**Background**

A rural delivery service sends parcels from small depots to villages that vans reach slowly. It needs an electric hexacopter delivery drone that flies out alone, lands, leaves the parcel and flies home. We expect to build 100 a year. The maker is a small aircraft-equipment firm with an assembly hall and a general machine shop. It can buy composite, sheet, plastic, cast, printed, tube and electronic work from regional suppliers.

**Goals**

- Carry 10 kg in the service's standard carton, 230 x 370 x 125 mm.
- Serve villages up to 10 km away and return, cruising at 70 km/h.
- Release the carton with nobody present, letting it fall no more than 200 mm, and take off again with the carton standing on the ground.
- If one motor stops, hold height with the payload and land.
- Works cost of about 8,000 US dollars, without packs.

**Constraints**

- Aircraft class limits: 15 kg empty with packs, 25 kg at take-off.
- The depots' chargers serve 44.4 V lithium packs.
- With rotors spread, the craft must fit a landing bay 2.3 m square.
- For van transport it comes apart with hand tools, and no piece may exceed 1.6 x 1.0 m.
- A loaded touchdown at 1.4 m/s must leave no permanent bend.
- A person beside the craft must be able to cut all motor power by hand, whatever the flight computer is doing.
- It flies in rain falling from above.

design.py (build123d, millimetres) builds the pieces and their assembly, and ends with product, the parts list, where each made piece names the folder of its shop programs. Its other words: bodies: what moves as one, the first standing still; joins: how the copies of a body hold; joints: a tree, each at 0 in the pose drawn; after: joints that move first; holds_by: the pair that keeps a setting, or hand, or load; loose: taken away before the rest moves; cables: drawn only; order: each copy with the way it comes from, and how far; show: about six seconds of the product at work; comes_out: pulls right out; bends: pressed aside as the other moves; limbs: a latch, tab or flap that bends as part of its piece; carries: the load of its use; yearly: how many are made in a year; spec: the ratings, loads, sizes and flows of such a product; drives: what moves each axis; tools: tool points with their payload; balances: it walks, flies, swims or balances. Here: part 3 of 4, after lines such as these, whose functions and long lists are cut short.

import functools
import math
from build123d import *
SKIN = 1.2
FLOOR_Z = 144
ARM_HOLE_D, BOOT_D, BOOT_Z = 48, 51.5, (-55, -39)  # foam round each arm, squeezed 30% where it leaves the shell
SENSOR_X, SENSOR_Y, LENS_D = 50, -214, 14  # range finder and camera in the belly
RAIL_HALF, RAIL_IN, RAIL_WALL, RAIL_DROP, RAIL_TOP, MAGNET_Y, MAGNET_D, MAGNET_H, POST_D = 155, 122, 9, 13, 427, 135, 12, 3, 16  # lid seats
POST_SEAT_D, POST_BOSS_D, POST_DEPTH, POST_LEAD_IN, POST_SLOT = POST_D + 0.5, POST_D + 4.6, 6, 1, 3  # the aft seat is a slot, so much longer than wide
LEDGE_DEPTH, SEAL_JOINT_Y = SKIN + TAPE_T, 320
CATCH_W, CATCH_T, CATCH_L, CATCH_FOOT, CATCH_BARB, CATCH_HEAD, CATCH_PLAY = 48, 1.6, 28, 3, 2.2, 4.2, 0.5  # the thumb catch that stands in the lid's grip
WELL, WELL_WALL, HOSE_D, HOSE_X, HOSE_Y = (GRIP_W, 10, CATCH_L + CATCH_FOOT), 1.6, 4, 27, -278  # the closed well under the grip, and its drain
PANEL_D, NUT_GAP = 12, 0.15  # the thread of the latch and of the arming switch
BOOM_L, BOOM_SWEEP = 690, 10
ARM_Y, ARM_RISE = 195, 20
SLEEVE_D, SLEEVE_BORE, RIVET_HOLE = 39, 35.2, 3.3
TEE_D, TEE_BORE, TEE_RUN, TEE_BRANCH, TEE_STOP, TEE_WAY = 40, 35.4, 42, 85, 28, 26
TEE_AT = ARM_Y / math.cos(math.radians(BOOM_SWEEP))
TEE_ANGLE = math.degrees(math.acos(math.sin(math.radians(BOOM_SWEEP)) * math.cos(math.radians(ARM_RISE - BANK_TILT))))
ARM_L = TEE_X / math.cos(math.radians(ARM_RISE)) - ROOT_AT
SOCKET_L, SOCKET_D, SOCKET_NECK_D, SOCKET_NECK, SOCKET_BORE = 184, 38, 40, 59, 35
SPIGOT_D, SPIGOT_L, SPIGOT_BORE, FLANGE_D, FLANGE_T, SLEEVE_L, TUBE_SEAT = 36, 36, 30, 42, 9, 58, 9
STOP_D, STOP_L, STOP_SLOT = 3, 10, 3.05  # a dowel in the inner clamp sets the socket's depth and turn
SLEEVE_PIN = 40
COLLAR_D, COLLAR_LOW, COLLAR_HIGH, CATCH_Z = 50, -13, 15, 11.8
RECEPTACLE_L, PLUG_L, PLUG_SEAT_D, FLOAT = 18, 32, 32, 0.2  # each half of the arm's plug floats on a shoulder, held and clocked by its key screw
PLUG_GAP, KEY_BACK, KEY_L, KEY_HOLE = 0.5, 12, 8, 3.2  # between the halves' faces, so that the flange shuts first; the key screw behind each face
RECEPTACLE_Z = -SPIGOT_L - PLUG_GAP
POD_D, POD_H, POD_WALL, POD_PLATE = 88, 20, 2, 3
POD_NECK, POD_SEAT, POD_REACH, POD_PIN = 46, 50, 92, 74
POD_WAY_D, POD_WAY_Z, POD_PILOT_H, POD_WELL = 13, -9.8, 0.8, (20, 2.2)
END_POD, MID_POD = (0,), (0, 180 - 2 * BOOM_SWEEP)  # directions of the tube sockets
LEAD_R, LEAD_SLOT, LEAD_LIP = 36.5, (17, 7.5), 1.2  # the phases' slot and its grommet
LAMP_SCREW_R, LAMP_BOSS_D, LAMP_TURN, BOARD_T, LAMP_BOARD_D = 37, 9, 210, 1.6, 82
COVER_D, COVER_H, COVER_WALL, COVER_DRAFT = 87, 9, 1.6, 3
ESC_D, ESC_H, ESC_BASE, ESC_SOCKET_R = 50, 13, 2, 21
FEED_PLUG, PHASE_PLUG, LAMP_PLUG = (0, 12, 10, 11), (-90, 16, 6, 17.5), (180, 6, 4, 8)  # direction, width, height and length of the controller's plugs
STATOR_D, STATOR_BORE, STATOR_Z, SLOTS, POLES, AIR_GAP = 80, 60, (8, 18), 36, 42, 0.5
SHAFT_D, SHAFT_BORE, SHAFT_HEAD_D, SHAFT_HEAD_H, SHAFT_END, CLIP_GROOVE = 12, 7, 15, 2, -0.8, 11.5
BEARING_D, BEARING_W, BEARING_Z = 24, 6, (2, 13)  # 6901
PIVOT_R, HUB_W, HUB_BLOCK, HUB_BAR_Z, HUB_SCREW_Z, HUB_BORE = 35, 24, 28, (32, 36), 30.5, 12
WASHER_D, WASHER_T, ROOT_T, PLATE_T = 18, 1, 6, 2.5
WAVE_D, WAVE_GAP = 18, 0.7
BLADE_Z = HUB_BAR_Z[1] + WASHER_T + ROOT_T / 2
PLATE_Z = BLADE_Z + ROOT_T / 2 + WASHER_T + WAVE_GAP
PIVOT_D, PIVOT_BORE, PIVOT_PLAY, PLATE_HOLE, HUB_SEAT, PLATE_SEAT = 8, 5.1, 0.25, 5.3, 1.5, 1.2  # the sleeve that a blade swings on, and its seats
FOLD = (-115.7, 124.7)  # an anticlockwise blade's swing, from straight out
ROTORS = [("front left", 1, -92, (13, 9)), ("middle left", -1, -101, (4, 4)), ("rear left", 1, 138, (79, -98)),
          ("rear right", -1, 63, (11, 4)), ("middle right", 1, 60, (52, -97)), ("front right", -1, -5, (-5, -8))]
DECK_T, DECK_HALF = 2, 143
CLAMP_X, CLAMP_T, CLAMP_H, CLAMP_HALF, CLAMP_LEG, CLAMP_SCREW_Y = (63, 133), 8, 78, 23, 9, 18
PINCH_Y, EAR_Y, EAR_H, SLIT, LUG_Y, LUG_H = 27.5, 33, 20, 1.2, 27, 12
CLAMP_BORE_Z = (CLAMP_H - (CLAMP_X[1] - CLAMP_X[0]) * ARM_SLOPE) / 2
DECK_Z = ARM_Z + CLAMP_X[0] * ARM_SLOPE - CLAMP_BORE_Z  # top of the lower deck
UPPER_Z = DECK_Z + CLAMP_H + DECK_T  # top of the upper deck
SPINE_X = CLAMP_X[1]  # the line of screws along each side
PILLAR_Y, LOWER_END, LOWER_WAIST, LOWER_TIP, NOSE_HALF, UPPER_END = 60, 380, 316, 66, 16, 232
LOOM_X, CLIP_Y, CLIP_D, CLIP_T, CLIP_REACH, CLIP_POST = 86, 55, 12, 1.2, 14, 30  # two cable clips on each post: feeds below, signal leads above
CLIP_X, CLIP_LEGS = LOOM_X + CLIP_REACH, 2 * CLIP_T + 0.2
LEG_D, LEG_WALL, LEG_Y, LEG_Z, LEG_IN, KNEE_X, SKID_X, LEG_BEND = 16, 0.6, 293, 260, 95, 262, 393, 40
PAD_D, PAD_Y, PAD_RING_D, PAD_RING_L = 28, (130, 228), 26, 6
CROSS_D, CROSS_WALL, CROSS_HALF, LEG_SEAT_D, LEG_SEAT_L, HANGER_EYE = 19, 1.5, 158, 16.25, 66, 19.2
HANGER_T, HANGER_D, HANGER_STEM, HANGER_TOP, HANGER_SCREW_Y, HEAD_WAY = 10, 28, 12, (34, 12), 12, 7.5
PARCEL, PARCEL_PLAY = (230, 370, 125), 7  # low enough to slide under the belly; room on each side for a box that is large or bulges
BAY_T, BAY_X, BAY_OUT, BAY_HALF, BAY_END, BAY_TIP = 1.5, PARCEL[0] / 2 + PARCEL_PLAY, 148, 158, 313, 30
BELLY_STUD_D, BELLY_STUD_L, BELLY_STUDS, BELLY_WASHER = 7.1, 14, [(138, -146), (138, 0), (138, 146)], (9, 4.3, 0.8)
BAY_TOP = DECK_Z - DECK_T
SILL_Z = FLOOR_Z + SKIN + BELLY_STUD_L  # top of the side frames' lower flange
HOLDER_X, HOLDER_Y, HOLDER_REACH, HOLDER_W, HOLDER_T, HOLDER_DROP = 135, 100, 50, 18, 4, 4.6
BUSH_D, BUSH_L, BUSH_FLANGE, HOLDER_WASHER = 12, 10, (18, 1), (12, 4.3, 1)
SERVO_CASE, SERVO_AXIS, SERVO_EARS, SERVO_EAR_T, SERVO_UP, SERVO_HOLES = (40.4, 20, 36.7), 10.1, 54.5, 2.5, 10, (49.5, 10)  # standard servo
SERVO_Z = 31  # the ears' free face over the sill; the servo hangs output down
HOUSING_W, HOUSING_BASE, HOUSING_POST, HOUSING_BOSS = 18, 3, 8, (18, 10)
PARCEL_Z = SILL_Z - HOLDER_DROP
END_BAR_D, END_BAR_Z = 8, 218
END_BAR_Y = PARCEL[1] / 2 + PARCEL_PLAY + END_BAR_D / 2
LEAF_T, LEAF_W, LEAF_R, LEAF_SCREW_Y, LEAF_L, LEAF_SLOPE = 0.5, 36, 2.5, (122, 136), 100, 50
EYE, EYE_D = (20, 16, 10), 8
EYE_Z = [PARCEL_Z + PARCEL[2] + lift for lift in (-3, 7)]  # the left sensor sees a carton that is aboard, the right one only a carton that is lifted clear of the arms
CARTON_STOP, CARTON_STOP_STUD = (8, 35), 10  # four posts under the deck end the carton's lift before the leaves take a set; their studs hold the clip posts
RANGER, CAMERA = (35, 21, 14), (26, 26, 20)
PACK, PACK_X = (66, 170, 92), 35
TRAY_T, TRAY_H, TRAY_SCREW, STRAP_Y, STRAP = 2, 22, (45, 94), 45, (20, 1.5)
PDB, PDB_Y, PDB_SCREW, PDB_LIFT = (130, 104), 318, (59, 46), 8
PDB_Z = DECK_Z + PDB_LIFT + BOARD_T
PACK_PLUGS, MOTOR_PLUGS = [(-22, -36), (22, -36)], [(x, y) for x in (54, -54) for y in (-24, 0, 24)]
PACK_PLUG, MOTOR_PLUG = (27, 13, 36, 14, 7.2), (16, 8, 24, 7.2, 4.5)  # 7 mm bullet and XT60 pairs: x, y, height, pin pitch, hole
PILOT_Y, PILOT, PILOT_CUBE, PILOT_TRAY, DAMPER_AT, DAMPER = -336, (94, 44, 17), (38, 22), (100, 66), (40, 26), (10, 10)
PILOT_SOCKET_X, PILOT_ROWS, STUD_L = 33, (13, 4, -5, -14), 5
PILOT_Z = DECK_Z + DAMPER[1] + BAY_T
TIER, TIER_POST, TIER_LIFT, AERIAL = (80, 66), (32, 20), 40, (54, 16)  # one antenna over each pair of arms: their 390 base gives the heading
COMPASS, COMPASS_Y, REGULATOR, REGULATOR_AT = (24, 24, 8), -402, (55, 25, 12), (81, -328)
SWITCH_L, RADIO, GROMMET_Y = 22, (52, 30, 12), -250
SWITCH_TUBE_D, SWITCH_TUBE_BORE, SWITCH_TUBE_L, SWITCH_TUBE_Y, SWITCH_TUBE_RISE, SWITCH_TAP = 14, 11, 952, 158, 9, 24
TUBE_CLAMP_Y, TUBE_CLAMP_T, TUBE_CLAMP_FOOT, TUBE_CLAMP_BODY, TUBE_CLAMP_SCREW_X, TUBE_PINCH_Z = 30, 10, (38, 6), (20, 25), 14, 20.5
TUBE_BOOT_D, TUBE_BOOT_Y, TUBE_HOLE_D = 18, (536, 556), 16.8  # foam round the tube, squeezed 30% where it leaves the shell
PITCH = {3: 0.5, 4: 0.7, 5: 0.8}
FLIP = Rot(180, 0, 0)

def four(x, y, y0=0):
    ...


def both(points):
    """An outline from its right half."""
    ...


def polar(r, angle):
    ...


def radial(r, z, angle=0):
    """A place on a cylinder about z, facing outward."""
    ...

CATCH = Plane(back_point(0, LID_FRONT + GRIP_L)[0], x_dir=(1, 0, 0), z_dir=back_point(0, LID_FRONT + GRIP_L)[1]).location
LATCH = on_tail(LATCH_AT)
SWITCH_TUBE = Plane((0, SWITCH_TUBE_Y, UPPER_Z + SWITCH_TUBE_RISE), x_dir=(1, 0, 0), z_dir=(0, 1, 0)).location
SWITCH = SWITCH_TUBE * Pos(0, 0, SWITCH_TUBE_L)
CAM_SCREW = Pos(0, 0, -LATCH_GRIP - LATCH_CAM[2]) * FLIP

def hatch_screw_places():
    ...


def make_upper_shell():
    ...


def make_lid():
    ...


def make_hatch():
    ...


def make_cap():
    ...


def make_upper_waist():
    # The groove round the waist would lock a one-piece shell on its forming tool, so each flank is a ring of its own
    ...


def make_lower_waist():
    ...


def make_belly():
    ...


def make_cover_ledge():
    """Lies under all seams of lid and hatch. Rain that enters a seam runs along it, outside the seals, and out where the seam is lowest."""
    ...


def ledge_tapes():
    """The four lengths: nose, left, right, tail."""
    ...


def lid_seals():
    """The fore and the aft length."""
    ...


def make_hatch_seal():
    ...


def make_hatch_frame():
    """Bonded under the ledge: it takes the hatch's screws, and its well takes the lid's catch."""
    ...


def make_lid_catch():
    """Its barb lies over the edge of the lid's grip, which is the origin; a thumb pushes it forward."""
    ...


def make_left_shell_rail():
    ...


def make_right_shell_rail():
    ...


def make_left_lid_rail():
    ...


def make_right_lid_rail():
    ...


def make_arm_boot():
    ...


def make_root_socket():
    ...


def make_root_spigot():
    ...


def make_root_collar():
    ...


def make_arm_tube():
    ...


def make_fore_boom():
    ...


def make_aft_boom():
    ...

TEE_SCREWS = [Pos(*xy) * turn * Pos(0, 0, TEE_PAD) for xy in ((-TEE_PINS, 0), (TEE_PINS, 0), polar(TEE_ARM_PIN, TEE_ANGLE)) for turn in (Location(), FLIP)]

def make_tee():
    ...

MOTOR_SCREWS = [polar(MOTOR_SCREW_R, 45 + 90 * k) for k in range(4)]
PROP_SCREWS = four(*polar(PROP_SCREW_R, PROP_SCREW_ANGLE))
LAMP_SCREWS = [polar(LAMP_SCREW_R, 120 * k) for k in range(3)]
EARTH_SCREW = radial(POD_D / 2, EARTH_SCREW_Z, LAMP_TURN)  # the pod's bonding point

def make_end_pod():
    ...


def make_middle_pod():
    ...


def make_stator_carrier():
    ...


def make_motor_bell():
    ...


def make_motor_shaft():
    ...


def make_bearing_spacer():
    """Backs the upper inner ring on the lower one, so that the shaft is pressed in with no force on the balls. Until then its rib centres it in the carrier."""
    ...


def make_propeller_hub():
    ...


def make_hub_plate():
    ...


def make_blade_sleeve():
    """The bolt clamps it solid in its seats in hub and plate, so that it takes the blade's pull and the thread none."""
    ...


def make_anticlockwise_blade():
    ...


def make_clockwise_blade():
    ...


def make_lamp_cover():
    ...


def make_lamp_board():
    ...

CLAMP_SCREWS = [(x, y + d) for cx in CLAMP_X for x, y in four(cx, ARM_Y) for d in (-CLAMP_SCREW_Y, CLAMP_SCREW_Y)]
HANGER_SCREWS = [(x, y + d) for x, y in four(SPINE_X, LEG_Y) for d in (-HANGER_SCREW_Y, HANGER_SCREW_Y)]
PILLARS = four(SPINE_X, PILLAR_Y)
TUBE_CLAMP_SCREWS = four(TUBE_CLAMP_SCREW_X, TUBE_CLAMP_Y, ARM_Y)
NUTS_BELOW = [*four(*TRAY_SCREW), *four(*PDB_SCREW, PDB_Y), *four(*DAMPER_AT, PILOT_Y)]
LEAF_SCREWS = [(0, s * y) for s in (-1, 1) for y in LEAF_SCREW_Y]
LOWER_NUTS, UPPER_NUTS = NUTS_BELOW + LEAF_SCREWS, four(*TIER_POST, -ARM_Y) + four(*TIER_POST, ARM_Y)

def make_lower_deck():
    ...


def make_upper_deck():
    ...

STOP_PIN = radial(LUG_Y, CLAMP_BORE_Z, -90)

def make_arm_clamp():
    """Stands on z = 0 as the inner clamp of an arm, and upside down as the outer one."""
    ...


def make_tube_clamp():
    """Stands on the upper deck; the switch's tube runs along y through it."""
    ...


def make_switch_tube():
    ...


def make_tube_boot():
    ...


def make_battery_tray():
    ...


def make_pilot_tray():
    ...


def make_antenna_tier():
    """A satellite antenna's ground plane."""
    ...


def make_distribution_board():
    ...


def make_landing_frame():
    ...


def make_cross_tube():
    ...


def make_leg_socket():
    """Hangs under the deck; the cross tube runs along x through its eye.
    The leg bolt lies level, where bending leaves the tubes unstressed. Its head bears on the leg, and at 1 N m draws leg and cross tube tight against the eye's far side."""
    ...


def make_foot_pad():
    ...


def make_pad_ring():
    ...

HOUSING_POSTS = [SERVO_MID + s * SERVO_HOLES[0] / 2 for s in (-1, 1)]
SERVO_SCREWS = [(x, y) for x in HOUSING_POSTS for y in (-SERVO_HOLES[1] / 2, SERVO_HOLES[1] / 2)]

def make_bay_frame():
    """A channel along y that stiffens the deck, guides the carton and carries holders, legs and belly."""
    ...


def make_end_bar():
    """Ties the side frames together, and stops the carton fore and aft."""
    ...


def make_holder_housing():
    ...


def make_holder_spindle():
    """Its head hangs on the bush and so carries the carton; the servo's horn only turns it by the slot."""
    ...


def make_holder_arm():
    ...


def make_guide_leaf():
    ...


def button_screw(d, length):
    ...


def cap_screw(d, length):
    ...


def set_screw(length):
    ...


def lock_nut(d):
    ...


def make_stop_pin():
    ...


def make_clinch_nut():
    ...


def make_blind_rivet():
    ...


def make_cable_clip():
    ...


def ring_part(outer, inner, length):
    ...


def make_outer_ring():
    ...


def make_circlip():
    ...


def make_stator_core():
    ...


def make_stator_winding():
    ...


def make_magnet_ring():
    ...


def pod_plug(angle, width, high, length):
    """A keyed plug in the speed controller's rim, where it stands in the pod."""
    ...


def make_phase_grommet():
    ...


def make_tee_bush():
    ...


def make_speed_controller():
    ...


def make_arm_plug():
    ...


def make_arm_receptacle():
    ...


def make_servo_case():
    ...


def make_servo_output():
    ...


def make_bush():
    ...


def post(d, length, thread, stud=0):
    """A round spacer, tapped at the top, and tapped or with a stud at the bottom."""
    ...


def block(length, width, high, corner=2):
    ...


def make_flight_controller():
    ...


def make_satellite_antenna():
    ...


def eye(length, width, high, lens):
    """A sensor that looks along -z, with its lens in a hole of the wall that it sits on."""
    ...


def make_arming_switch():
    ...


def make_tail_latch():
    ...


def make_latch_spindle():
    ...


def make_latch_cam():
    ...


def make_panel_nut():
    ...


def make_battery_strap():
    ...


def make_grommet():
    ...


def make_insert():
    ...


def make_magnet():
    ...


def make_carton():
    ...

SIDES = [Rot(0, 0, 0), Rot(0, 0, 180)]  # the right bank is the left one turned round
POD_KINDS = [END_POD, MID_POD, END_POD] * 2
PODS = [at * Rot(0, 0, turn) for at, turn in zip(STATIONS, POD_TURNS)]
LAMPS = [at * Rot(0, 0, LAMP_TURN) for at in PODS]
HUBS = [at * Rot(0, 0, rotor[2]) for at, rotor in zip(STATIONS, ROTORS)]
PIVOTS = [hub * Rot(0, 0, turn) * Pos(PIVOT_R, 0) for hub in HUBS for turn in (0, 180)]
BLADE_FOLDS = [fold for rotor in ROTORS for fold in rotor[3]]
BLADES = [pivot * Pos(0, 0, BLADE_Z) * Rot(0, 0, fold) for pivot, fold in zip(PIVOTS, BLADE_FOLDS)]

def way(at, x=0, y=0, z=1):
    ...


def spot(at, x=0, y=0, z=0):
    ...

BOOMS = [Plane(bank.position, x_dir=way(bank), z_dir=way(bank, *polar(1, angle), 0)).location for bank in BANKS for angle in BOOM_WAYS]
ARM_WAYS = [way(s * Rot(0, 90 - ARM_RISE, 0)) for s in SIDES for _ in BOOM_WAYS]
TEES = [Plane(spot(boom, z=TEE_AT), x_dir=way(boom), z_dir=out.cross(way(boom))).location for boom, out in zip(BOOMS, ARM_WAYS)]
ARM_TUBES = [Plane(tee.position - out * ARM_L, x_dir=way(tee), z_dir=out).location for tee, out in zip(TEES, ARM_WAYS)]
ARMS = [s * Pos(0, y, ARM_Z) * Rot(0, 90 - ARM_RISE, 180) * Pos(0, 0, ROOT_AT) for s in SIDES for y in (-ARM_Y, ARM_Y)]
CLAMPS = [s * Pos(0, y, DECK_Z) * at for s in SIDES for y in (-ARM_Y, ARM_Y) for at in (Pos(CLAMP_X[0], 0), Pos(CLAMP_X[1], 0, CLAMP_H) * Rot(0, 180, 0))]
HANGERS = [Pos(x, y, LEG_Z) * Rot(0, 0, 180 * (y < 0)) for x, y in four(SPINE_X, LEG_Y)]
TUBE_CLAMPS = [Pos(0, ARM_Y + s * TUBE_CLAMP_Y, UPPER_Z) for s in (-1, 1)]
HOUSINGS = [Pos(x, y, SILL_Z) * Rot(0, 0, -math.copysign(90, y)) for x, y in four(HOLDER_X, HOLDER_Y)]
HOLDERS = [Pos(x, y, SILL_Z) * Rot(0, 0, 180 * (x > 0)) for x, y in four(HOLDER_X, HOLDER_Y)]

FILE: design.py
SEATS = [Pos(x, y, RAIL_TOP - POST_DEPTH) for x, y in four(SPINE_X, MAGNET_Y)]
ALONG_Y = Rot(-90, 0, 0)
TAPES, SEALS = ("Nose tape", "Left tape", "Right tape", "Tail tape"), ("Fore lid seal", "Aft lid seal", "Hatch seal")


def each(parents, *places):
    return [parent * place for parent in parents for place in places]


def level(points, z, turn=Location()):
    return [Pos(x, y, z) * turn for x, y in points]


def under_deck(points):
    """Screws from below: along the sides they pass the bay frame's flange as well."""
    return [Pos(x, y, BAY_TOP - BAY_T * (abs(x) > BAY_X)) * FLIP for x, y in points]


AT = {
    "Lower deck": [Pos(0, 0, BAY_TOP)],
    "Upper deck": [Pos(0, 0, UPPER_Z - DECK_T)],
    "Clinch nut": level(NUTS_BELOW, BAY_TOP, FLIP) + level(LEAF_SCREWS, DECK_Z) + level(UPPER_NUTS, UPPER_Z - DECK_T, FLIP),
    "Arm clamp": CLAMPS,
    "Stop pin": each(CLAMPS[0::2], STOP_PIN * Pos(0, 0, -STOP_L)),
    "Lower clamp screw": under_deck([p for p in CLAMP_SCREWS if abs(p[0]) < BAY_X]),
    "Side screw": under_deck([p for p in CLAMP_SCREWS if abs(p[0]) > BAY_X] + PILLARS),
    "Upper clamp screw": level(CLAMP_SCREWS, UPPER_Z),
    "Pinch screw": each(CLAMPS, Pos(0, PINCH_Y, CLAMP_BORE_Z + EAR_H / 2)),
    "Deck pillar": level(PILLARS, DECK_Z),
    "Bay frame": SIDES,
    "End bar": each(SIDES, Pos(0, END_BAR_Y) * radial(0, END_BAR_Z)),
    "End bar screw": each(SIDES, *[Pos(0, y) * radial(BAY_X + BAY_T, END_BAR_Z) for y in (-END_BAR_Y, END_BAR_Y)]),
    "Belly standoff": level(both(BELLY_STUDS), SILL_Z, FLIP),
    "Leg socket": HANGERS,
    "Leg socket screw": level(HANGER_SCREWS, DECK_Z),
    "Cross tube": each(SIDES, Pos(0, LEG_Y, LEG_Z)),
    "Landing frame": SIDES,
    "Leg bolt": each(HANGERS, radial(LEG_D / 2, 0, 90)),
    "Leg nut": each(HANGERS, radial(HANGER_D / 2, 0, -90)),
    "Foot pad": each(SIDES, *[Pos(SKID_X, y, PAD_D / 2) * ALONG_Y for y in (-PAD_Y[1], PAD_Y[0])]),
    "Pad ring": each(SIDES, *[Pos(SKID_X, y, PAD_D / 2) * ALONG_Y for y in (-PAD_Y[1] - PAD_RING_L, -PAD_Y[0], PAD_Y[0] - PAD_RING_L, PAD_Y[1])]),
    "Holder housing": HOUSINGS,
    "Housing screw": each(HOUSINGS, *[Pos(x, 0, -BAY_T) * FLIP for x in HOUSING_POSTS]),
    "Holder bush": each(HOUSINGS, Pos(0, 0, HOUSING_BOSS[1])),
    "Holder spindle": HOLDERS,
    "Holder arm": each(HOLDERS, Pos(0, 0, -HOLDER_DROP - HOLDER_T)),
    "Holder washer": each(HOLDERS, Pos(0, 0, -HOLDER_DROP - HOLDER_T) * FLIP),
    "Holder screw": each(HOLDERS, Pos(0, 0, -HOLDER_DROP - HOLDER_T - HOLDER_WASHER[2]) * FLIP),
    "Servo case": each(HOUSINGS, Pos(0, 0, SERVO_Z) * FLIP),
    "Servo output": each(HOLDERS, Pos(0, 0, SERVO_Z) * FLIP),
    "Servo screw": each(HOUSINGS, *level(SERVO_SCREWS, SERVO_Z)),
    "Guide leaf": each(SIDES, Pos(0, 0, BAY_TOP)),
    "Leaf screw": level(LEAF_SCREWS, BAY_TOP - LEAF_T, FLIP),
    "Carton sensor": [side * radial(BAY_X + BAY_T, z) for side, z in zip(SIDES, EYE_Z)],
    "Carton": [Pos(0, 0, PARCEL_Z)],
    "Cable clip": [Pos(x, y, DECK_Z + z) * Rot(0, 0, 180 * (x < 0)) for z in (0, CLIP_LEGS + CLIP_POST) for x, y in four(LOOM_X, CLIP_Y)],
    "Clip post": level(four(CLIP_X, CLIP_Y), DECK_Z + CLIP_LEGS),
    "Carton stop": under_deck(four(CLIP_X, CLIP_Y)),
    "Clip screw": level(four(CLIP_X, CLIP_Y), DECK_Z + 2 * CLIP_LEGS + CLIP_POST),
    "Battery tray": [Pos(0, 0, DECK_Z)],
    "Tray screw": level(four(*TRAY_SCREW), DECK_Z + TRAY_T),
    "Battery pack": level([(-PACK_X, 0), (PACK_X, 0)], DECK_Z + TRAY_T),
    "Battery strap": level([(0, -STRAP_Y), (0, STRAP_Y)], DECK_Z),
    "Board post": level(four(*PDB_SCREW, PDB_Y), DECK_Z),
    "Distribution board": [Pos(0, PDB_Y, PDB_Z - BOARD_T)],
    "Board screw": level(four(*PDB_SCREW, PDB_Y), PDB_Z),
    "Pack plug": each([Pos(0, PDB_Y)], *level(PACK_PLUGS, PDB_Z)),
    "Motor plug": each([Pos(0, PDB_Y)], *level(MOTOR_PLUGS, PDB_Z)),
    "Damper": level(four(*DAMPER_AT, PILOT_Y), DECK_Z),
    "Pilot tray": [Pos(0, PILOT_Y, PILOT_Z - BAY_T)],
    "Pilot screw": level(four(*DAMPER_AT, PILOT_Y), PILOT_Z),
    "Flight controller": [Pos(0, PILOT_Y, PILOT_Z)],
    "Compass": [Pos(0, COMPASS_Y, DECK_Z)],
    "Servo regulator": level([REGULATOR_AT], DECK_Z),
    "Radio": [Pos(0, SENSOR_Y, FLOOR_Z + SKIN)],
    "Arming switch": [SWITCH],
    "Switch tube": [SWITCH_TUBE],
    "Tube boot": [SWITCH_TUBE * Pos(0, 0, TUBE_BOOT_Y[0] - SWITCH_TUBE_Y)],
    "Tube clamp": TUBE_CLAMPS,
    "Tube clamp screw": level(TUBE_CLAMP_SCREWS, UPPER_Z - DECK_T, FLIP),
    "Tube pinch screw": each(TUBE_CLAMPS, radial(TUBE_CLAMP_BODY[0] / 2, TUBE_PINCH_Z)),
    "Tier post": level(UPPER_NUTS, UPPER_Z),
    "Antenna tier": each(SIDES, Pos(0, ARM_Y, UPPER_Z + TIER_LIFT)),
    "Tier screw": level(UPPER_NUTS, UPPER_Z + TIER_LIFT + BAY_T),
    "Satellite antenna": each(SIDES, Pos(0, ARM_Y, UPPER_Z + TIER_LIFT + BAY_T)),
    "Grommet": [Pos(0, GROMMET_Y, DECK_Z)],
    "Range finder": [Pos(-SENSOR_X, SENSOR_Y, FLOOR_Z + SKIN)],
    "Landing camera": [Pos(SENSOR_X, SENSOR_Y, FLOOR_Z + SKIN)],
    **{name: [Location()] for name in ("Upper shell", "Lid", "Cap", "Hatch", "Hatch frame", "Left shell rail", "Right shell rail", "Left lid rail", "Right lid rail",
                                       "Upper waist", "Lower waist", "Belly", "Cover ledge", *TAPES, *SEALS)},
    "Lid catch": [CATCH],
    "Tail latch": [LATCH],
    "Latch spindle": [LATCH],
    "Latch cam": [LATCH],
    "Cam screw": [LATCH * CAM_SCREW],
    "Latch nut": [LATCH * Pos(0, 0, -SKIN - NUT_GAP) * FLIP],
    "Belly washer": level(both(BELLY_STUDS), FLOOR_Z, FLIP),
    "Belly screw": level(both(BELLY_STUDS), FLOOR_Z - BELLY_WASHER[2], FLIP),
    "Rail screw": level(PILLARS, UPPER_Z + 3),
    "Hatch insert": each(hatch_screw_places(), Pos(0, 0, -SKIN - 0.1)),
    "Hatch screw": hatch_screw_places(),
    "Seat magnet": each(SEATS, FLIP),
    "Lid magnet": SEATS,
    "Arm boot": each(ARMS, Pos(0, 0, BOOT_Z[0])),
    "Root socket": ARMS,
    "Arm receptacle": each(ARMS, Pos(0, 0, RECEPTACLE_Z) * FLIP),
    "Key screw": each(ARMS, radial(SOCKET_NECK_D / 2 - 0.3, RECEPTACLE_Z - KEY_BACK, 90), radial(SPIGOT_D / 2 - 0.3, KEY_BACK - SPIGOT_L)),
    "Root spigot": ARMS,
    "Arm plug": each(ARMS, Pos(0, 0, -SPIGOT_L)),
    "Root collar": ARMS,
    "Catch screw": each(ARMS, radial(SLEEVE_D / 2 + 5, CATCH_Z)),
    "Sleeve rivet": each(ARMS, radial(SLEEVE_D / 2, SLEEVE_PIN)),
    "Arm tube": each(ARM_TUBES, Pos(0, 0, TUBE_SEAT)),
    "Tee": TEES,
    "Tee bush": each(TEES, radial(TEE_STOP, 0, TEE_ANGLE)),
    "Tee screw": each(TEES, *TEE_SCREWS),
    "Fore boom": each(BOOMS[0::2], Pos(0, 0, POD_SEAT)),
    "Aft boom": each(BOOMS[1::2], Pos(0, 0, POD_SEAT)),
    "End pod": [at for at, kind in zip(PODS, POD_KINDS) if kind == END_POD],
    "Middle pod": PODS[1::3],
    "Pod rivet": [at * Pos(*polar(POD_PIN, angle), SLEEVE_D / 2) for at, kind in zip(PODS, POD_KINDS) for angle in kind],
    "Earth screw": each(PODS, EARTH_SCREW),
    **{name: PODS for name in ("Speed controller", "Feed plug", "Phase plug", "Lamp plug", "Phase grommet")},
    "Motor screw": each(PODS, *level(MOTOR_SCREWS, -POD_PLATE - ESC_BASE, FLIP)),
    "Lamp board": each(LAMPS, Pos(0, 0, BOARD_T - POD_H) * FLIP),
    "Lamp cover": each(LAMPS, Pos(0, 0, -POD_H)),
    "Lamp screw": each(LAMPS, *level(LAMP_SCREWS, -POD_H - COVER_H, FLIP)),
    **{name: PODS for name in ("Stator carrier", "Stator core", "Stator winding")},
    "Outer ring": each(PODS, *[Pos(0, 0, z) for z in BEARING_Z]),
    "Inner ring": each(HUBS, *[Pos(0, 0, z) for z in BEARING_Z]),
    "Bearing spacer": each(HUBS, Pos(0, 0, BEARING_Z[0] + BEARING_W)),
    **{name: HUBS for name in ("Magnet ring", "Motor bell", "Motor shaft", "Propeller hub")},
    "Circlip": each(HUBS, Pos(0, 0, BEARING_Z[0] - 1)),
    "Hub screw": each(HUBS, *level(PROP_SCREWS, HUB_SCREW_Z)),
    "Hub plate": each(HUBS, Pos(0, 0, PLATE_Z)),

    "Friction washer": each(PIVOTS, Pos(0, 0, HUB_BAR_Z[1]), Pos(0, 0, BLADE_Z + ROOT_T / 2)),
    "Wave washer": each(PIVOTS, Pos(0, 0, PLATE_Z - WAVE_GAP)),
    "Blade sleeve": each(PIVOTS, Pos(0, 0, HUB_BAR_Z[1] - HUB_SEAT)),
    "Blade bolt": each(PIVOTS, Pos(0, 0, PLATE_Z + PLATE_T)),
    "Blade nut": each(PIVOTS, Pos(0, 0, HUB_BAR_Z[0]) * FLIP),
    "Anticlockwise blade": [at for k, at in enumerate(BLADES) if ROTORS[k // 2][1] > 0],
    "Clockwise blade": [at for k, at in enumerate(BLADES) if ROTORS[k // 2][1] < 0],
}


# ---------------------------------------------------------------- harness, all

MAIN_D, FEED_D, PHASE_D, SERVO_FEED_D, SIGNAL_D, RAIL_D, LAMP_WIRE_D = 6.5, 4, 3.4, 3, 2.5, 3, 1.4  # 8, 12, 14 and 16 AWG; three-core; six-core
RAIL_PLUG, REGULATOR_PLUG, SWITCH_PLUG, LAMP_LEAD, LAMP_PAD_PITCH = (25, 42), (46, 46), (-46, 46), (34, -60), 4
LAMP_PADS = [tuple(spot(Rot(0, 0, LAMP_TURN + LAMP_LEAD[1]), LAMP_LEAD[0], s * LAMP_PAD_PITCH / 2))[:2] for s in (-1, 1)]
POLE_COLOURS = ("red", "black")
FEED_Z, LOOM_PITCH = CLIP_T + CLIP_D / 2, 3.1
LOOM_Z = FEED_Z + CLIP_LEGS + CLIP_POST


def lead(d, colour, *points):
    """A cable along straight runs, with its corners rounded to four diameters."""
    points = [Vector(p) for p in points]
    runs = [(b - a).normalized() for a, b in zip(points, points[1:])]
    through = [(points[0], runs[0])]
    for p, a, b in zip(points[1:], runs, runs[1:]):
        tangent = d * max(4 * math.tan(math.radians(a.get_angle(b) / 2)), 1)
        through += [(p - a * tangent, a), (p + b * tangent, b)]
    through.append((points[-1], runs[-1]))
    return {"d": d, "finish": f"{colour} rubber", "through": [["frame", xyz(p), xyz(run)] for p, run in through]}


def xyz(v):
    return [round(c, 4) for c in v]


def over_deck(s, *points):
    """Points of the left (s = 1) or right side, with heights from the lower deck."""
    return [Vector(s * x, y, DECK_Z + z) for x, y, z in points]


def from_pilot(s, row, slot, to=-280):
    """A lead rises from a socket of the flight controller to its row's level."""
    x, y = PILOT_SOCKET_X + 5 * slot, PILOT_Y + PILOT_ROWS[row]
    return over_deck(s, (x, y, PILOT_Z + PILOT[2] - 4 - DECK_Z), (x, y, 41 + 4 * row), (x, to, 41 + 4 * row))


def past_packs(s, row, slot, to):
    x, z = LOOM_X + LOOM_PITCH * slot, LOOM_Z + LOOM_PITCH * (row - 1)
    return over_deck(s, (PILOT_SOCKET_X + 5 * slot, -150 - 2 * slot, 41 + 4 * row), (x, -108 - 2 * slot, z), (x, to, z))


def motor_leads(k):
    """Feed and signal of rotor k: to the receptacle in the arm's root, and from the arm's plug to the feed plug in the pod. Then the pod's phases and lamp wires."""
    s, station = (1, k) if k < 3 else (-1, 5 - k)  # station: front, middle, rear
    n = (0, 1, 1, 2, 3, 3)[k]
    arm, tee, pod = ARMS[n], TEES[n], PODS[k]
    lane = way(tee, 1, 0, 0) * (-1 if station == 1 else 1)  # along the boom, toward this motor
    plug_x, plug_y = MOTOR_PLUGS[2 - station]
    plug_y, plug_top, high = PDB_Y + plug_y, PDB_Z + MOTOR_PLUG[2] - DECK_Z, 61 - 5 * station
    aft, leads = arm.position.Y > 0, []
    for colour, d, pole, lift, low in (("red", FEED_D, 1, -2.2, -1), ("black", FEED_D, -1, 2.2, -1), ("grey", SIGNAL_D, 0, 5.8, 2.2)):
        shift = lane * 3.5 + way(arm, 1, 0, 0) * lift
        on_arm = lambda z: spot(arm, z=z) + shift
        gate, x = on_arm(-SOCKET_L - 30), plug_x + pole * MOTOR_PLUG[3] / 2
        gate_x, gate_z = abs(gate.X), gate.Z - DECK_Z
        if pole and aft:
            run = over_deck(s, (x, plug_y, plug_top), (x, plug_y, high), (x, 268, high), (gate_x, 226, gate_z))
        elif pole:
            y, z = 2.2 * pole - 125 + 9 * station, FEED_Z + 2.2 * (1 if station or s > 0 else -1)
            run = over_deck(s, (x, plug_y, plug_top), (x, plug_y, high), (96 - 2.2 * pole, plug_y - 8, high - 4 * pole), (LOOM_X - 2.2 * pole, 260, z),
                            (LOOM_X - 2.2 * pole, y, z), (gate_x, y, gate_z))
        elif aft:
            run = from_pilot(s, 0, station - 1) + past_packs(s, 0, station - 1, 104) + over_deck(s, (gate_x, 150, gate_z + 4 * station))
        else:
            run = from_pilot(s, 0, station - 1) + over_deck(s, (gate_x, -230, gate_z + 4 * station))
        leads.append(lead(d, colour, *run, gate, on_arm(RECEPTACLE_Z - RECEPTACLE_L)))
        leads.append(lead(d, colour, on_arm(PLUG_L - SPIGOT_L), on_arm(ARM_L), on_arm(ARM_L) + lane * 45,
                          *[spot(pod, r, 2.1 * pole, POD_WAY_Z + low) for r in (POD_REACH, ESC_SOCKET_R + FEED_PLUG[3])]))
    for x in (-4.5, 0, 4.5):
        leads.append(lead(PHASE_D, "black", *[spot(pod, x, -LEAD_R, z) for z in (POD_WAY_Z + PHASE_PLUG[2] / 2, STATOR_Z[0] - 3)]))
    for colour, (x, y), pin in zip(POLE_COLOURS, LAMP_PADS, (1, -1)):
        back = -ESC_SOCKET_R - LAMP_PLUG[3]
        leads.append(lead(LAMP_WIRE_D, colour, *[spot(pod, *p, POD_WAY_Z) for p in ((back, pin), (back - 9 + pin, pin), (x, y))], spot(pod, x, y, BOARD_T - POD_H)))
    return leads


def body_leads(s):
    """One side's pack, servos, carton sensor, low-voltage rail, satellite antenna and downward sensor."""
    leads, out = [], DECK_HALF + 9
    for colour, pole in zip(POLE_COLOURS, (1, -1)):
        x, y = PACK_PLUGS[1][0] + s * pole * PACK_PLUG[3] / 2, PDB_Y + PACK_PLUGS[1][1]
        leads.append(lead(MAIN_D, colour, *over_deck(s, (x, PACK[1] / 2, 68), (x, y, 68), (x, y, PDB_Z + PACK_PLUG[2] - DECK_Z))))
    servo_z, servo_y = SILL_Z + SERVO_Z + 22 - DECK_Z, HOLDER_Y - SERVO_AXIS
    for slot, end in ((1, -1), (-1, 1)):
        y = end * (servo_y - 15)
        leads.append(lead(SIGNAL_D, "grey", *from_pilot(s, 1, slot), *past_packs(s, 1, slot, y),
                          *over_deck(s, (out, y, LOOM_Z), (out, y, -30), (HOLDER_X, y, servo_z), (HOLDER_X, end * servo_y, servo_z))))
    eye_z = EYE_Z[0 if s > 0 else 1] - DECK_Z
    leads.append(lead(SIGNAL_D, "grey", *from_pilot(s, 1, 0), *past_packs(s, 1, 0, 0),
                      *over_deck(s, (out, 0, LOOM_Z), (out, 0, eye_z), (BAY_X + BAY_T + EYE[2], 0, eye_z))))
    x, y = RAIL_PLUG[0], PDB_Y + RAIL_PLUG[1]
    leads.append(lead(RAIL_D, "black", *from_pilot(s, 2, 1), *past_packs(s, 2, 1, 90),
                      *over_deck(s, (108, 150, 9), (108, 290, 9), (108, y, 40), (x, y, 40), (x, y, PDB_Z - DECK_Z))))
    y, z = ARM_Y - s * AERIAL[0] / 2, UPPER_Z + TIER_LIFT + BAY_T + 4 - DECK_Z
    run = past_packs(s, 2, 0, 100) + over_deck(s, (0, 135, z)) if s > 0 else over_deck(s, (PILOT_SOCKET_X, -262, 49), (0, -242, z))
    leads.append(lead(SIGNAL_D, "black", *from_pilot(s, 2, 0), *run, *over_deck(s, (0, s * y, z))))
    z = FLOOR_Z + SKIN + (CAMERA if s > 0 else RANGER)[2] - DECK_Z
    leads.append(lead(SIGNAL_D, "grey", *from_pilot(s, 3, -1), *over_deck(s, (1.6, GROMMET_Y + 1, 53), (1.6, GROMMET_Y + 1, -40), (SENSOR_X, SENSOR_Y, z + 35), (SENSOR_X, SENSOR_Y, z))))
    return leads


def single_leads():
    """Radio, compass, arming switch, the servo regulator's feed and output, and the hose that drains the well of the lid's catch."""
    z, board = FLOOR_Z + SKIN + RADIO[2] - DECK_Z, PDB_Z - DECK_Z
    leads = [lead(SIGNAL_D, "grey", *from_pilot(1, 2, -1), *over_deck(1, (0, GROMMET_Y - 2.3, 49), (0, GROMMET_Y - 2.3, -40), (0, SENSOR_Y, z + 35), (0, SENSOR_Y, z))),
             lead(SIGNAL_D, "grey", *from_pilot(-1, 3, 1, -LOWER_END), *over_deck(1, (0, COMPASS_Y, 45), (0, COMPASS_Y, COMPASS[2])))]
    x, y = SWITCH_PLUG[0], PDB_Y + SWITCH_PLUG[1]
    leads.append(lead(SIGNAL_D, "red", spot(SWITCH, z=-SWITCH_L), spot(SWITCH_TUBE, z=-18), *over_deck(1, (0, SWITCH_TUBE_Y - 18, 57), (0, 300, 57), (x, y, 57), (x, y, board))))
    x, y, z = REGULATOR_PLUG[0], PDB_Y + REGULATOR_PLUG[1], FEED_Z - 3
    leads.append(lead(RAIL_D, "black", *over_deck(1, (x, y, board), (x, y, 32), (LOOM_X, y, 32), (LOOM_X, 290, z), (LOOM_X, REGULATOR_AT[1] + REGULATOR[1] / 2, z))))
    for slot, colour in enumerate(POLE_COLOURS):
        x, z = REGULATOR_AT[0] - 5 * slot, 56 - 5 * slot
        socket = from_pilot(1, 3, slot)[0]
        leads.append(lead(SERVO_FEED_D, colour, socket, *over_deck(1, (socket.X, socket.Y, z), (x, REGULATOR_AT[1], z), (x, REGULATOR_AT[1], REGULATOR[2]))))
    drain = [spot(CATCH, HOSE_X, CATCH_PLAY - WELL[1] / 2, -WELL[2] - z) for z in (0, 15)]
    return [*leads, lead(HOSE_D, "white", *drain, (0, HOSE_Y, DECK_Z + 60), (0, HOSE_Y, FLOOR_Z + 2))]


# ---------------------------------------------------------------- words for the product's description

def copies(*names):
    return [f"{name}-{k + 1}" for name in names for k in range(len(AT[name]))]


def share(k, parts, *names):
    """The copies that belong to the k-th of so many like assemblies."""
    return [copy for name in names for copy in copies(name)[k * len(AT[name]) // parts:(k + 1) * len(AT[name]) // parts]]


def place(copy):
    name, number = copy.rsplit("-", 1)
    return AT[name][int(number) - 1]


def near(copy, *names):
    return min(copies(*names), key=lambda other: (place(other).position - place(copy).position).length)


def joined(name, others, how):
    return [[copy, near(copy, *others.split(", ")), how] for copy in copies(name)]


def put(what, toward=(0, 0, 1), travel=30):
    return {"put": what, "from": xyz(Vector(toward)), "travel": travel}


def fit(what, travel=30, sense=1):
    """Steps that bring each copy in along its own z axis."""
    ways = {}
    for copy in what:
        ways.setdefault(tuple(xyz(way(place(copy)) * sense)), []).append(copy)
    return [put(group, toward, travel) for toward, group in ways.items()]


def group(name, steps, toward=(0, 0, 1), travel=30):
    return [{"group": name, "steps": steps}, put(["@" + name], toward, travel)]


def made(name, material, finish, **more):
    return {name: {"folder": name.lower().replace(" ", "_"), "material": material, "finish": finish, **more}}


def bought(name, what, finish, material, grams, **more):
    return {name: {"bought": what, "finish": finish, "material": material, "grams": grams, **more}}


def thread(male, d, z0, z1, pitch=None):
    return {"male": male, "d": d, "pitch": pitch or PITCH[d], "from": [0, 0, z0], "to": [0, 0, z1]}


def key_thread(d, angle):
    return {**thread(False, 3, 0, 0), "from": xyz(radial((d - FLOAT) / 2, KEY_BACK, angle).position), "to": xyz(radial(d / 2 - KEY_L, KEY_BACK, angle).position)}


def spacer_threads(length):
    return [thread(False, 3, length, length - min(length - 1, 12)), thread(True, 3, 0, -STUD_L)]


BLADE_COPIES = [near_blade for at in BLADES for near_blade in copies("Anticlockwise blade", "Clockwise blade") if place(near_blade) is at]
POD_COPIES = [pod_copy for at in PODS for pod_copy in copies("End pod", "Middle pod") if place(pod_copy) is at]
BOOM_COPIES = [f"{name}-{k}" for k in (1, 2) for name in ("Fore boom", "Aft boom")]
ROTOR_NAMES = [f"{rotor[0]} rotor" for rotor in ROTORS]
BLADE_NAMES = [f"{rotor[0]} blade {n}" for rotor in ROTORS for n in (1, 2)]
HOLDER_NAMES = [f"{end} {hand} holder" for end in ("front", "rear") for hand in ("right", "left")]


def blade_joint(k):
    low, high = FOLD if ROTORS[k // 2][1] > 0 else (-FOLD[1], -FOLD[0])
    joint = {"name": BLADE_NAMES[k], "type": "hinge", "on": ROTOR_NAMES[k // 2], "moves": BLADE_NAMES[k], "at": xyz(BLADES[k].position), "axis": xyz(way(BLADES[k])),
             "range": [low - BLADE_FOLDS[k], high - BLADE_FOLDS[k]], "holds_by": [f"Friction washer-{2 * k + 1}", BLADE_COPIES[k]]}
    if abs(BLADE_FOLDS[k ^ 1]) > 45:
        joint["after"] = {BLADE_NAMES[k ^ 1]: -BLADE_FOLDS[k ^ 1]}
    return joint


def holder_steps(k):
    own = lambda *names: share(k, 4, *names)
    out = (math.copysign(40, HOLDERS[k].position.X), 0, 0)
    return [{"group": HOLDER_NAMES[k], "steps": [put(own("Holder housing")), put(own("Holder bush")), put(own("Holder spindle"), travel=45),
                                                 put(own("Servo case", "Servo output")), put(own("Servo screw"))]},
            {"put": ["@" + HOLDER_NAMES[k]], "path": [[0, 0, 12], list(out)]},
            *fit(own("Housing screw"))]


def motor_steps(k):
    """While the shaft is pressed in, the lower inner ring stands on a hollow anvil."""
    own = lambda *names: share(k, 6, *names)
    up, bearings = way(PODS[k]), list(zip(own("Outer ring"), own("Inner ring")))
    bell = [put(own("Motor bell")), put(own("Magnet ring"), -up), put(own("Motor shaft"), up)]
    plugs = [put(own(name), way(PODS[k], *polar(1, plug[0]), 0)) for name, plug in (("Feed plug", FEED_PLUG), ("Phase plug", PHASE_PLUG), ("Lamp plug", LAMP_PLUG))]
    return [put(own("Phase grommet"), up), *fit(own("Earth screw"))] + group(f"{ROTORS[k][0]} motor", [
        put(own("Stator carrier")), put(list(bearings[0]), -up), put(own("Bearing spacer"), up), put(list(bearings[1]), up), put(own("Stator core", "Stator winding"), up),
        *group(f"{ROTORS[k][0]} bell", bell, up), put(own("Circlip"), -up)], up) + [
        *group(f"{ROTORS[k][0]} controller", [put(own("Speed controller")), *plugs], -up),  # the leads are long enough to be plugged in below the pod
        put(own("Motor screw"), -up), put(own("Lamp board"), -up), put(own("Lamp cover"), -up), put(own("Lamp screw"), -up)]


def propeller_steps(k):
    """A propeller is built from two blades paired by weight, is balanced on the bench, and goes on as one."""
    own = lambda *names: share(k, 6, *names)
    up, washers = way(PODS[k]), own("Friction washer")
    stack = (own("Propeller hub"), own("Blade sleeve"), washers[0::2], BLADE_COPIES[2 * k:2 * k + 2], washers[1::2], own("Wave washer"), own("Hub plate"), own("Blade bolt"))
    return [*group(f"{ROTORS[k][0]} propeller", [*(put(what, up) for what in stack), put(own("Blade nut"), -up)], up), put(own("Hub screw"), up)]


def bank_steps(b):
    """The bank is bonded in a fixture, with draw cords in its tubes. Each arm's plug comes with its leads, whose feed plugs are drawn through to the pods."""
    steps = [put([POD_COPIES[3 * b + 1]])]
    for n, end in ((2 * b, 3 * b), (2 * b + 1, 3 * b + 2)):
        own = lambda *names: share(n, 4, *names)
        arm = [put(own("Root spigot")), *fit(own("Root collar"), 80), *fit(own("Arm tube"), 60), *fit(own("Sleeve rivet"))]
        steps += [put([BOOM_COPIES[n]], way(BOOMS[n]), 60), put(own("Tee"), way(BOOMS[n]), BOOM_L - TEE_AT), put([POD_COPIES[end]], way(BOOMS[n]), 60),
                  *fit(own("Tee bush"), TEE_BRANCH), *group(f"arm {n + 1}", arm, -ARM_WAYS[n], 70), *fit(own("Tee screw"))]
    steps += fit(share(b, 2, "Pod rivet")) + fit(share(b, 2, "Arm plug"), 40, -1) + fit(share(b, 2, "Key screw")[1::2])
    for k in range(3 * b, 3 * b + 3):
        steps += motor_steps(k)
    return group(("left bank", "right bank")[b], steps, ARM_WAYS[2 * b], 60)


def assembly_order():
    down, nuts = (0, 0, -1), copies("Clinch nut")
    steps = [put(copies("Lower deck")), *fit(nuts[:len(LOWER_NUTS)]), put(copies("Arm clamp", "Deck pillar")), *fit(copies("Stop pin", "Lower clamp screw")),
             put(share(0, 2, "Cable clip")), put(copies("Clip post")), *fit(copies("Carton stop")), put(share(1, 2, "Cable clip")), *fit(copies("Clip screw"))]
    for b, holders in enumerate(((1, 3), (0, 2))):
        bay = [put(share(b, 2, "Bay frame")), {"put": share(b, 2, "Belly standoff"), "path": [[0, 0, 20], [40 - 80 * b, 0, 0]]}, *fit(share(b, 2, "Carton sensor"))]
        steps += group(("left bay side", "right bay side")[b], bay + [step for k in holders for step in holder_steps(k)], down)
    steps += [*fit(copies("Side screw")), put(copies("End bar"), down, 60), *fit(copies("End bar screw")), put(copies("Leg socket"), down), *fit(copies("Leg socket screw")),
              put(copies("Cross tube"), (1, 0, 0), 2 * CROSS_HALF + 10), put(copies("Guide leaf"), down), *fit(copies("Leaf screw")),
              put(copies("Carton"), down, PARCEL[2] + 20),  # in use it goes in last, from below, with the holders swung open
              put(copies("Holder arm"), down), *fit(copies("Holder washer")), *fit(copies("Holder screw"))]
    for names in (["Grommet"], ["Battery tray", "Board post", "Damper"], ["Tray screw", "Distribution board", "Pilot tray"], ["Board screw", "Pilot screw", "Pack plug", "Motor plug"],
                  ["Flight controller", "Compass", "Servo regulator"]):
        steps.append(put(copies(*names)))
    steps += group("upper deck", [put(copies("Upper deck")), *fit(nuts[len(LOWER_NUTS):]), put(copies("Tube clamp")), *fit(copies("Tube clamp screw"))]) + [put(copies("Upper clamp screw"))]
    frame = [put(copies("Hatch frame")), *fit(copies("Hatch insert"))]
    ledge = [put(copies("Cover ledge")), *group("hatch frame", frame, -way(CATCH)), *fit(copies("Lid catch"), 40), *[put([foam]) for foam in copies(*TAPES, *SEALS)]]
    steps += group("shell", [put(copies("Upper shell")), *group("ledge", ledge, down, 200), put(copies("Upper waist"), down),
                             put(copies("Left shell rail", "Right shell rail"), down, 200), put(copies("Seat magnet"))], travel=250) + fit(copies("Rail screw"))
    for n in range(4):
        own = lambda *names: share(n, 4, *names)
        steps += group(f"root {n + 1}", [put(own("Root socket")), *fit(own("Arm receptacle"), 70, -1), *fit(own("Key screw")[:1]), *fit(own("Arm boot"), SOCKET_L, -1)], ARM_WAYS[n], SOCKET_L)
    steps += fit(copies("Pinch screw"), 70) + [put(copies(*names)) for names in (["Tier post"], ["Antenna tier"], ["Tier screw", "Satellite antenna"])]
    for b in range(2):
        skid = share(b, 2, "Landing frame")
        steps += group(("left skid", "right skid")[b], [put(skid), *[{"put": share(b, 2, name), "along": skid[0]} for name in ("Foot pad", "Pad ring")]], (1 - 2 * b, 0, 0), 150)
    tub = [put(copies("Belly")), put(copies("Lower waist")), put(copies("Radio", "Range finder", "Landing camera"), travel=200)]
    steps += fit(copies("Leg bolt"), 40) + fit(copies("Leg nut")) + group("belly", tub, down, 250)
    steps += fit(copies("Belly washer")) + fit(copies("Belly screw")) + bank_steps(0) + bank_steps(1) + fit(copies("Catch screw"))
    steps += [step for k in range(6) for step in propeller_steps(k)]
    steps += group("switch tube", [put(copies("Switch tube")), *fit(copies("Tube boot"), 400, -1), *fit(copies("Arming switch"))], way(SWITCH), 400)    + [{"put": copies("Tube pinch screw"), "path": [[60, 0, 0], [0, 0, 70]]}]  # down beside the antenna's tier, then in under it
    steps += [put(copies("Battery pack"), travel=200), {"put": copies("Battery strap"), "in_place": "tied"}, put(copies("Hatch")), *fit(copies("Hatch screw"))]
    lid = [put(copies("Lid")), put(copies("Cap")), put(copies("Left lid rail", "Right lid rail"), down, 60), put(copies("Lid magnet"), down),
           put(copies("Tail latch", "Latch spindle"), way(LATCH)), *fit(copies("Latch nut")), put(copies("Latch cam"), -way(LATCH)), *fit(copies("Cam screw"))]
    hooked = {"at": xyz(spot(LATCH, 0, 12, -LEDGE_DEPTH)), "axis": [-1, 0, 0], "angle": 4}  # the cam goes under the ledge, and the nose swings down onto the catch
    steps += [{"group": "lid", "steps": lid}, {"put": ["@lid"], "turn": hooked, "path": [[0, -8, 2], [0, 0, 60]]}]
    return steps


if __name__ == "__main__":
    assembly = Compound(children=[
        *[at * make_lower_deck() for at in AT["Lower deck"]],  # Lower deck
        *[at * make_upper_deck() for at in AT["Upper deck"]],  # Upper deck
        *[at * make_clinch_nut() for at in AT["Clinch nut"]],  # Clinch nut
        *[at * make_arm_clamp() for at in AT["Arm clamp"]],  # Arm clamp
        *[at * make_stop_pin() for at in AT["Stop pin"]],  # Stop pin
        *[at * button_screw(4, 8) for at in AT["Lower clamp screw"]],  # Lower clamp screw
        *[at * button_screw(4, 10) for at in AT["Side screw"]],  # Side screw
        *[at * button_screw(4, 8) for at in AT["Upper clamp screw"]],  # Upper clamp screw
        *[at * cap_screw(4, 20) for at in AT["Pinch screw"]],  # Pinch screw
        *[at * post(8, CLAMP_H, 4) for at in AT["Deck pillar"]],  # Deck pillar
        *[at * make_bay_frame() for at in AT["Bay frame"]],  # Bay frame
        *[at * make_end_bar() for at in AT["End bar"]],  # End bar
        *[at * button_screw(4, 8) for at in AT["End bar screw"]],  # End bar screw
        *[at * ring_part(BELLY_STUD_D, 4, BELLY_STUD_L) for at in AT["Belly standoff"]],  # Belly standoff
        *[at * make_leg_socket() for at in AT["Leg socket"]],  # Leg socket
        *[at * button_screw(4, 10) for at in AT["Leg socket screw"]],  # Leg socket screw
        *[at * make_cross_tube() for at in AT["Cross tube"]],  # Cross tube
        *[at * make_landing_frame() for at in AT["Landing frame"]],  # Landing frame
        *[at * cap_screw(4, 30) for at in AT["Leg bolt"]],  # Leg bolt
        *[at * lock_nut(4) for at in AT["Leg nut"]],  # Leg nut
        *[at * make_foot_pad() for at in AT["Foot pad"]],  # Foot pad
        *[at * make_pad_ring() for at in AT["Pad ring"]],  # Pad ring
        *[at * make_holder_housing() for at in AT["Holder housing"]],  # Holder housing
        *[at * button_screw(3, 8) for at in AT["Housing screw"]],  # Housing screw
        *[at * make_bush() for at in AT["Holder bush"]],  # Holder bush
        *[at * make_holder_spindle() for at in AT["Holder spindle"]],  # Holder spindle
        *[at * make_holder_arm() for at in AT["Holder arm"]],  # Holder arm
        *[at * ring_part(*HOLDER_WASHER) for at in AT["Holder washer"]],  # Holder washer
        *[at * button_screw(4, 8) for at in AT["Holder screw"]],  # Holder screw
        *[at * make_servo_case() for at in AT["Servo case"]],  # Servo case
        *[at * make_servo_output() for at in AT["Servo output"]],  # Servo output
        *[at * button_screw(3, 8) for at in AT["Servo screw"]],  # Servo screw
        *[at * make_guide_leaf() for at in AT["Guide leaf"]],  # Guide leaf
        *[at * button_screw(3, 5) for at in AT["Leaf screw"]],  # Leaf screw
        *[at * eye(*EYE, EYE_D - 0.4) for at in AT["Carton sensor"]],  # Carton sensor
        *[at * make_carton() for at in AT["Carton"]],  # Carton
        *[at * make_cable_clip() for at in AT["Cable clip"]],  # Cable clip
        *[at * ring_part(8, 4, CLIP_POST) for at in AT["Clip post"]],  # Clip post
        *[at * post(*CARTON_STOP, 4, CARTON_STOP_STUD) for at in AT["Carton stop"]],  # Carton stop
        *[at * button_screw(4, 8) for at in AT["Clip screw"]],  # Clip screw
        *[at * make_battery_tray() for at in AT["Battery tray"]],  # Battery tray
        *[at * button_screw(3, 6) for at in AT["Tray screw"]],  # Tray screw
        *[at * block(*PACK, 4) for at in AT["Battery pack"]],  # Battery pack
        *[at * make_battery_strap() for at in AT["Battery strap"]],  # Battery strap
        *[at * post(6, PDB_LIFT, 3, STUD_L) for at in AT["Board post"]],  # Board post
        *[at * make_distribution_board() for at in AT["Distribution board"]],  # Distribution board
        *[at * button_screw(3, 6) for at in AT["Board screw"]],  # Board screw
        *[at * block(*PACK_PLUG[:3]) for at in AT["Pack plug"]],  # Pack plug
        *[at * block(*MOTOR_PLUG[:3]) for at in AT["Motor plug"]],  # Motor plug
        *[at * post(*DAMPER, 3, STUD_L) for at in AT["Damper"]],  # Damper
        *[at * make_pilot_tray() for at in AT["Pilot tray"]],  # Pilot tray
        *[at * button_screw(3, 6) for at in AT["Pilot screw"]],  # Pilot screw
        *[at * make_flight_controller() for at in AT["Flight controller"]],  # Flight controller
        *[at * block(*COMPASS) for at in AT["Compass"]],  # Compass
        *[at * block(*REGULATOR) for at in AT["Servo regulator"]],  # Servo regulator
        *[at * block(*RADIO) for at in AT["Radio"]],  # Radio
        *[at * make_arming_switch() for at in AT["Arming switch"]],  # Arming switch
        *[at * make_switch_tube() for at in AT["Switch tube"]],  # Switch tube
        *[at * make_tube_boot() for at in AT["Tube boot"]],  # Tube boot
        *[at * make_tube_clamp() for at in AT["Tube clamp"]],  # Tube clamp
        *[at * button_screw(4, 8) for at in AT["Tube clamp screw"]],  # Tube clamp screw
        *[at * cap_screw(4, 20) for at in AT["Tube pinch screw"]],  # Tube pinch screw
        *[at * post(6, TIER_LIFT, 3, STUD_L) for at in AT["Tier post"]],  # Tier post
        *[at * make_antenna_tier() for at in AT["Antenna tier"]],  # Antenna tier
        *[at * button_screw(3, 6) for at in AT["Tier screw"]],  # Tier screw
        *[at * make_satellite_antenna() for at in AT["Satellite antenna"]],  # Satellite antenna
        *[at * make_grommet() for at in AT["Grommet"]],  # Grommet
        *[at * eye(*RANGER, LENS_D) for at in AT["Range finder"]],  # Range finder
        *[at * eye(*CAMERA, LENS_D) for at in AT["Landing camera"]],  # Landing camera
        *[at * make_upper_shell() for at in AT["Upper shell"]],  # Upper shell
        *[at * make_lid() for at in AT["Lid"]],  # Lid
        *[at * make_cap() for at in AT["Cap"]],  # Cap
        *[at * make_hatch() for at in AT["Hatch"]],  # Hatch
        *[at * make_hatch_frame() for at in AT["Hatch frame"]],  # Hatch frame
        *[at * make_cover_ledge() for at in AT["Cover ledge"]],  # Cover ledge
        *[at * ledge_tapes()[0] for at in AT["Nose tape"]],  # Nose tape
        *[at * ledge_tapes()[1] for at in AT["Left tape"]],  # Left tape
        *[at * ledge_tapes()[2] for at in AT["Right tape"]],  # Right tape
        *[at * ledge_tapes()[3] for at in AT["Tail tape"]],  # Tail tape
        *[at * lid_seals()[0] for at in AT["Fore lid seal"]],  # Fore lid seal
        *[at * lid_seals()[1] for at in AT["Aft lid seal"]],  # Aft lid seal
        *[at * make_hatch_seal() for at in AT["Hatch seal"]],  # Hatch seal
        *[at * make_lid_catch() for at in AT["Lid catch"]],  # Lid catch
        *[at * make_tail_latch() for at in AT["Tail latch"]],  # Tail latch
        *[at * make_latch_spindle() for at in AT["Latch spindle"]],  # Latch spindle
        *[at * make_latch_cam() for at in AT["Latch cam"]],  # Latch cam
        *[at * button_screw(3, 5) for at in AT["Cam screw"]],  # Cam screw
        *[at * make_panel_nut() for at in AT["Latch nut"]],  # Latch nut
        *[at * make_left_shell_rail() for at in AT["Left shell rail"]],  # Left shell rail
        *[at * make_right_shell_rail() for at in AT["Right shell rail"]],  # Right shell rail
        *[at * make_left_lid_rail() for at in AT["Left lid rail"]],  # Left lid rail
        *[at * make_right_lid_rail() for at in AT["Right lid rail"]],  # Right lid rail
        *[at * make_upper_waist() for at in AT["Upper waist"]],  # Upper waist
        *[at * make_lower_waist() for at in AT["Lower waist"]],  # Lower waist
        *[at * make_belly() for at in AT["Belly"]],  # Belly
        *[at * ring_part(*BELLY_WASHER) for at in AT["Belly washer"]],  # Belly washer
        *[at * button_screw(4, 8) for at in AT["Belly screw"]],  # Belly screw
        *[at * button_screw(4, 12) for at in AT["Rail screw"]],  # Rail screw
        *[at * make_insert() for at in AT["Hatch insert"]],  # Hatch insert
        *[at * button_screw(3, 5) for at in AT["Hatch screw"]],  # Hatch screw
        *[at * make_magnet() for at in AT["Seat magnet"]],  # Seat magnet
        *[at * make_magnet() for at in AT["Lid magnet"]],  # Lid magnet
        *[at * make_arm_boot() for at in AT["Arm boot"]],  # Arm boot
        *[at * make_root_socket() for at in AT["Root socket"]],  # Root socket
        *[at * make_arm_receptacle() for at in AT["Arm receptacle"]],  # Arm receptacle
        *[at * set_screw(KEY_L) for at in AT["Key screw"]],  # Key screw
        *[at * make_root_spigot() for at in AT["Root spigot"]],  # Root spigot
        *[at * make_arm_plug() for at in AT["Arm plug"]],  # Arm plug
        *[at * make_root_collar() for at in AT["Root collar"]],  # Root collar
        *[at * set_screw(5) for at in AT["Catch screw"]],  # Catch screw
        *[at * make_blind_rivet() for at in AT["Sleeve rivet"]],  # Sleeve rivet
        *[at * make_arm_tube() for at in AT["Arm tube"]],  # Arm tube
        *[at * make_tee() for at in AT["Tee"]],  # Tee
        *[at * make_tee_bush() for at in AT["Tee bush"]],  # Tee bush
        *[at * button_screw(3, 5) for at in AT["Tee screw"]],  # Tee screw
        *[at * make_fore_boom() for at in AT["Fore boom"]],  # Fore boom
        *[at * make_aft_boom() for at in AT["Aft boom"]],  # Aft boom
        *[at * make_end_pod() for at in AT["End pod"]],  # End pod
        *[at * make_middle_pod() for at in AT["Middle pod"]],  # Middle pod
        *[at * make_blind_rivet() for at in AT["Pod rivet"]],  # Pod rivet
        *[at * button_screw(3, 5) for at in AT["Earth screw"]],  # Earth screw
        *[at * make_phase_grommet() for at in AT["Phase grommet"]],  # Phase grommet
        *[at * make_speed_controller() for at in AT["Speed controller"]],  # Speed controller
        *[at * pod_plug(*FEED_PLUG) for at in AT["Feed plug"]],  # Feed plug
        *[at * pod_plug(*PHASE_PLUG) for at in AT["Phase plug"]],  # Phase plug
        *[at * pod_plug(*LAMP_PLUG) for at in AT["Lamp plug"]],  # Lamp plug
        *[at * button_screw(4, 12) for at in AT["Motor screw"]],  # Motor screw
        *[at * make_lamp_board() for at in AT["Lamp board"]],  # Lamp board
        *[at * make_lamp_cover() for at in AT["Lamp cover"]],  # Lamp cover
        *[at * button_screw(3, 16) for at in AT["Lamp screw"]],  # Lamp screw
        *[at * make_stator_carrier() for at in AT["Stator carrier"]],  # Stator carrier
        *[at * make_stator_core() for at in AT["Stator core"]],  # Stator core
        *[at * make_stator_winding() for at in AT["Stator winding"]],  # Stator winding
        *[at * make_outer_ring() for at in AT["Outer ring"]],  # Outer ring
        *[at * ring_part(15.8, SHAFT_D, BEARING_W) for at in AT["Inner ring"]],  # Inner ring
        *[at * make_bearing_spacer() for at in AT["Bearing spacer"]],  # Bearing spacer
        *[at * make_magnet_ring() for at in AT["Magnet ring"]],  # Magnet ring
        *[at * make_motor_bell() for at in AT["Motor bell"]],  # Motor bell
        *[at * make_motor_shaft() for at in AT["Motor shaft"]],  # Motor shaft
        *[at * make_propeller_hub() for at in AT["Propeller hub"]],  # Propeller hub
        *[at * make_circlip() for at in AT["Circlip"]],  # Circlip
        *[at * cap_screw(3, 10) for at in AT["Hub screw"]],  # Hub screw
        *[at * make_hub_plate() for at in AT["Hub plate"]],  # Hub plate
        *[at * ring_part(WASHER_D, PIVOT_D + 0.4, WASHER_T) for at in AT["Friction washer"]],  # Friction washer
        *[at * ring_part(WAVE_D, PIVOT_D + 0.4, WAVE_GAP) for at in AT["Wave washer"]],  # Wave washer
        *[at * make_blade_sleeve() for at in AT["Blade sleeve"]],  # Blade sleeve
        *[at * button_screw(5, 25) for at in AT["Blade bolt"]],  # Blade bolt
        *[at * lock_nut(5) for at in AT["Blade nut"]],  # Blade nut
        *[at * make_anticlockwise_blade() for at in AT["Anticlockwise blade"]],  # Anticlockwise blade
        *[at * make_clockwise_blade() for at in AT["Clockwise blade"]],  # Clockwise blade
    ])

ALLOY, BLACK, WHITE = "aluminium 6061-T6", "black anodised", "white paint"
MOTOR = "frameless outrunner motor 80 x 10, 36 slots, 42 poles, 120 rpm/V, 44.4 V, 45 A peak"
SERVO = "standard-size digital servo 6 V, 3.2 N m, 2.3 A stalled, with a short double horn"
RIVET = "blind rivet 3.2 x 6, dome, aluminium, grip 1.5 to 3.5"
TAIL_LATCH = "miniature quarter-turn cam latch M12, slotted, sealed, with a detent"
OPEN = {name: 90 for name in HOLDER_NAMES}

product = {
    "name": "Hexacopter delivery drone",
    "yearly": 100,
    "balances": True,
    "pieces": {
        **{k: v for name in ("Upper shell", "Lid", "Hatch", "Upper waist", "Lower waist", "Belly", "Cover ledge") for k, v in made(name, "ABS", WHITE).items()},
        **made("Cap", "ABS", "black paint"),
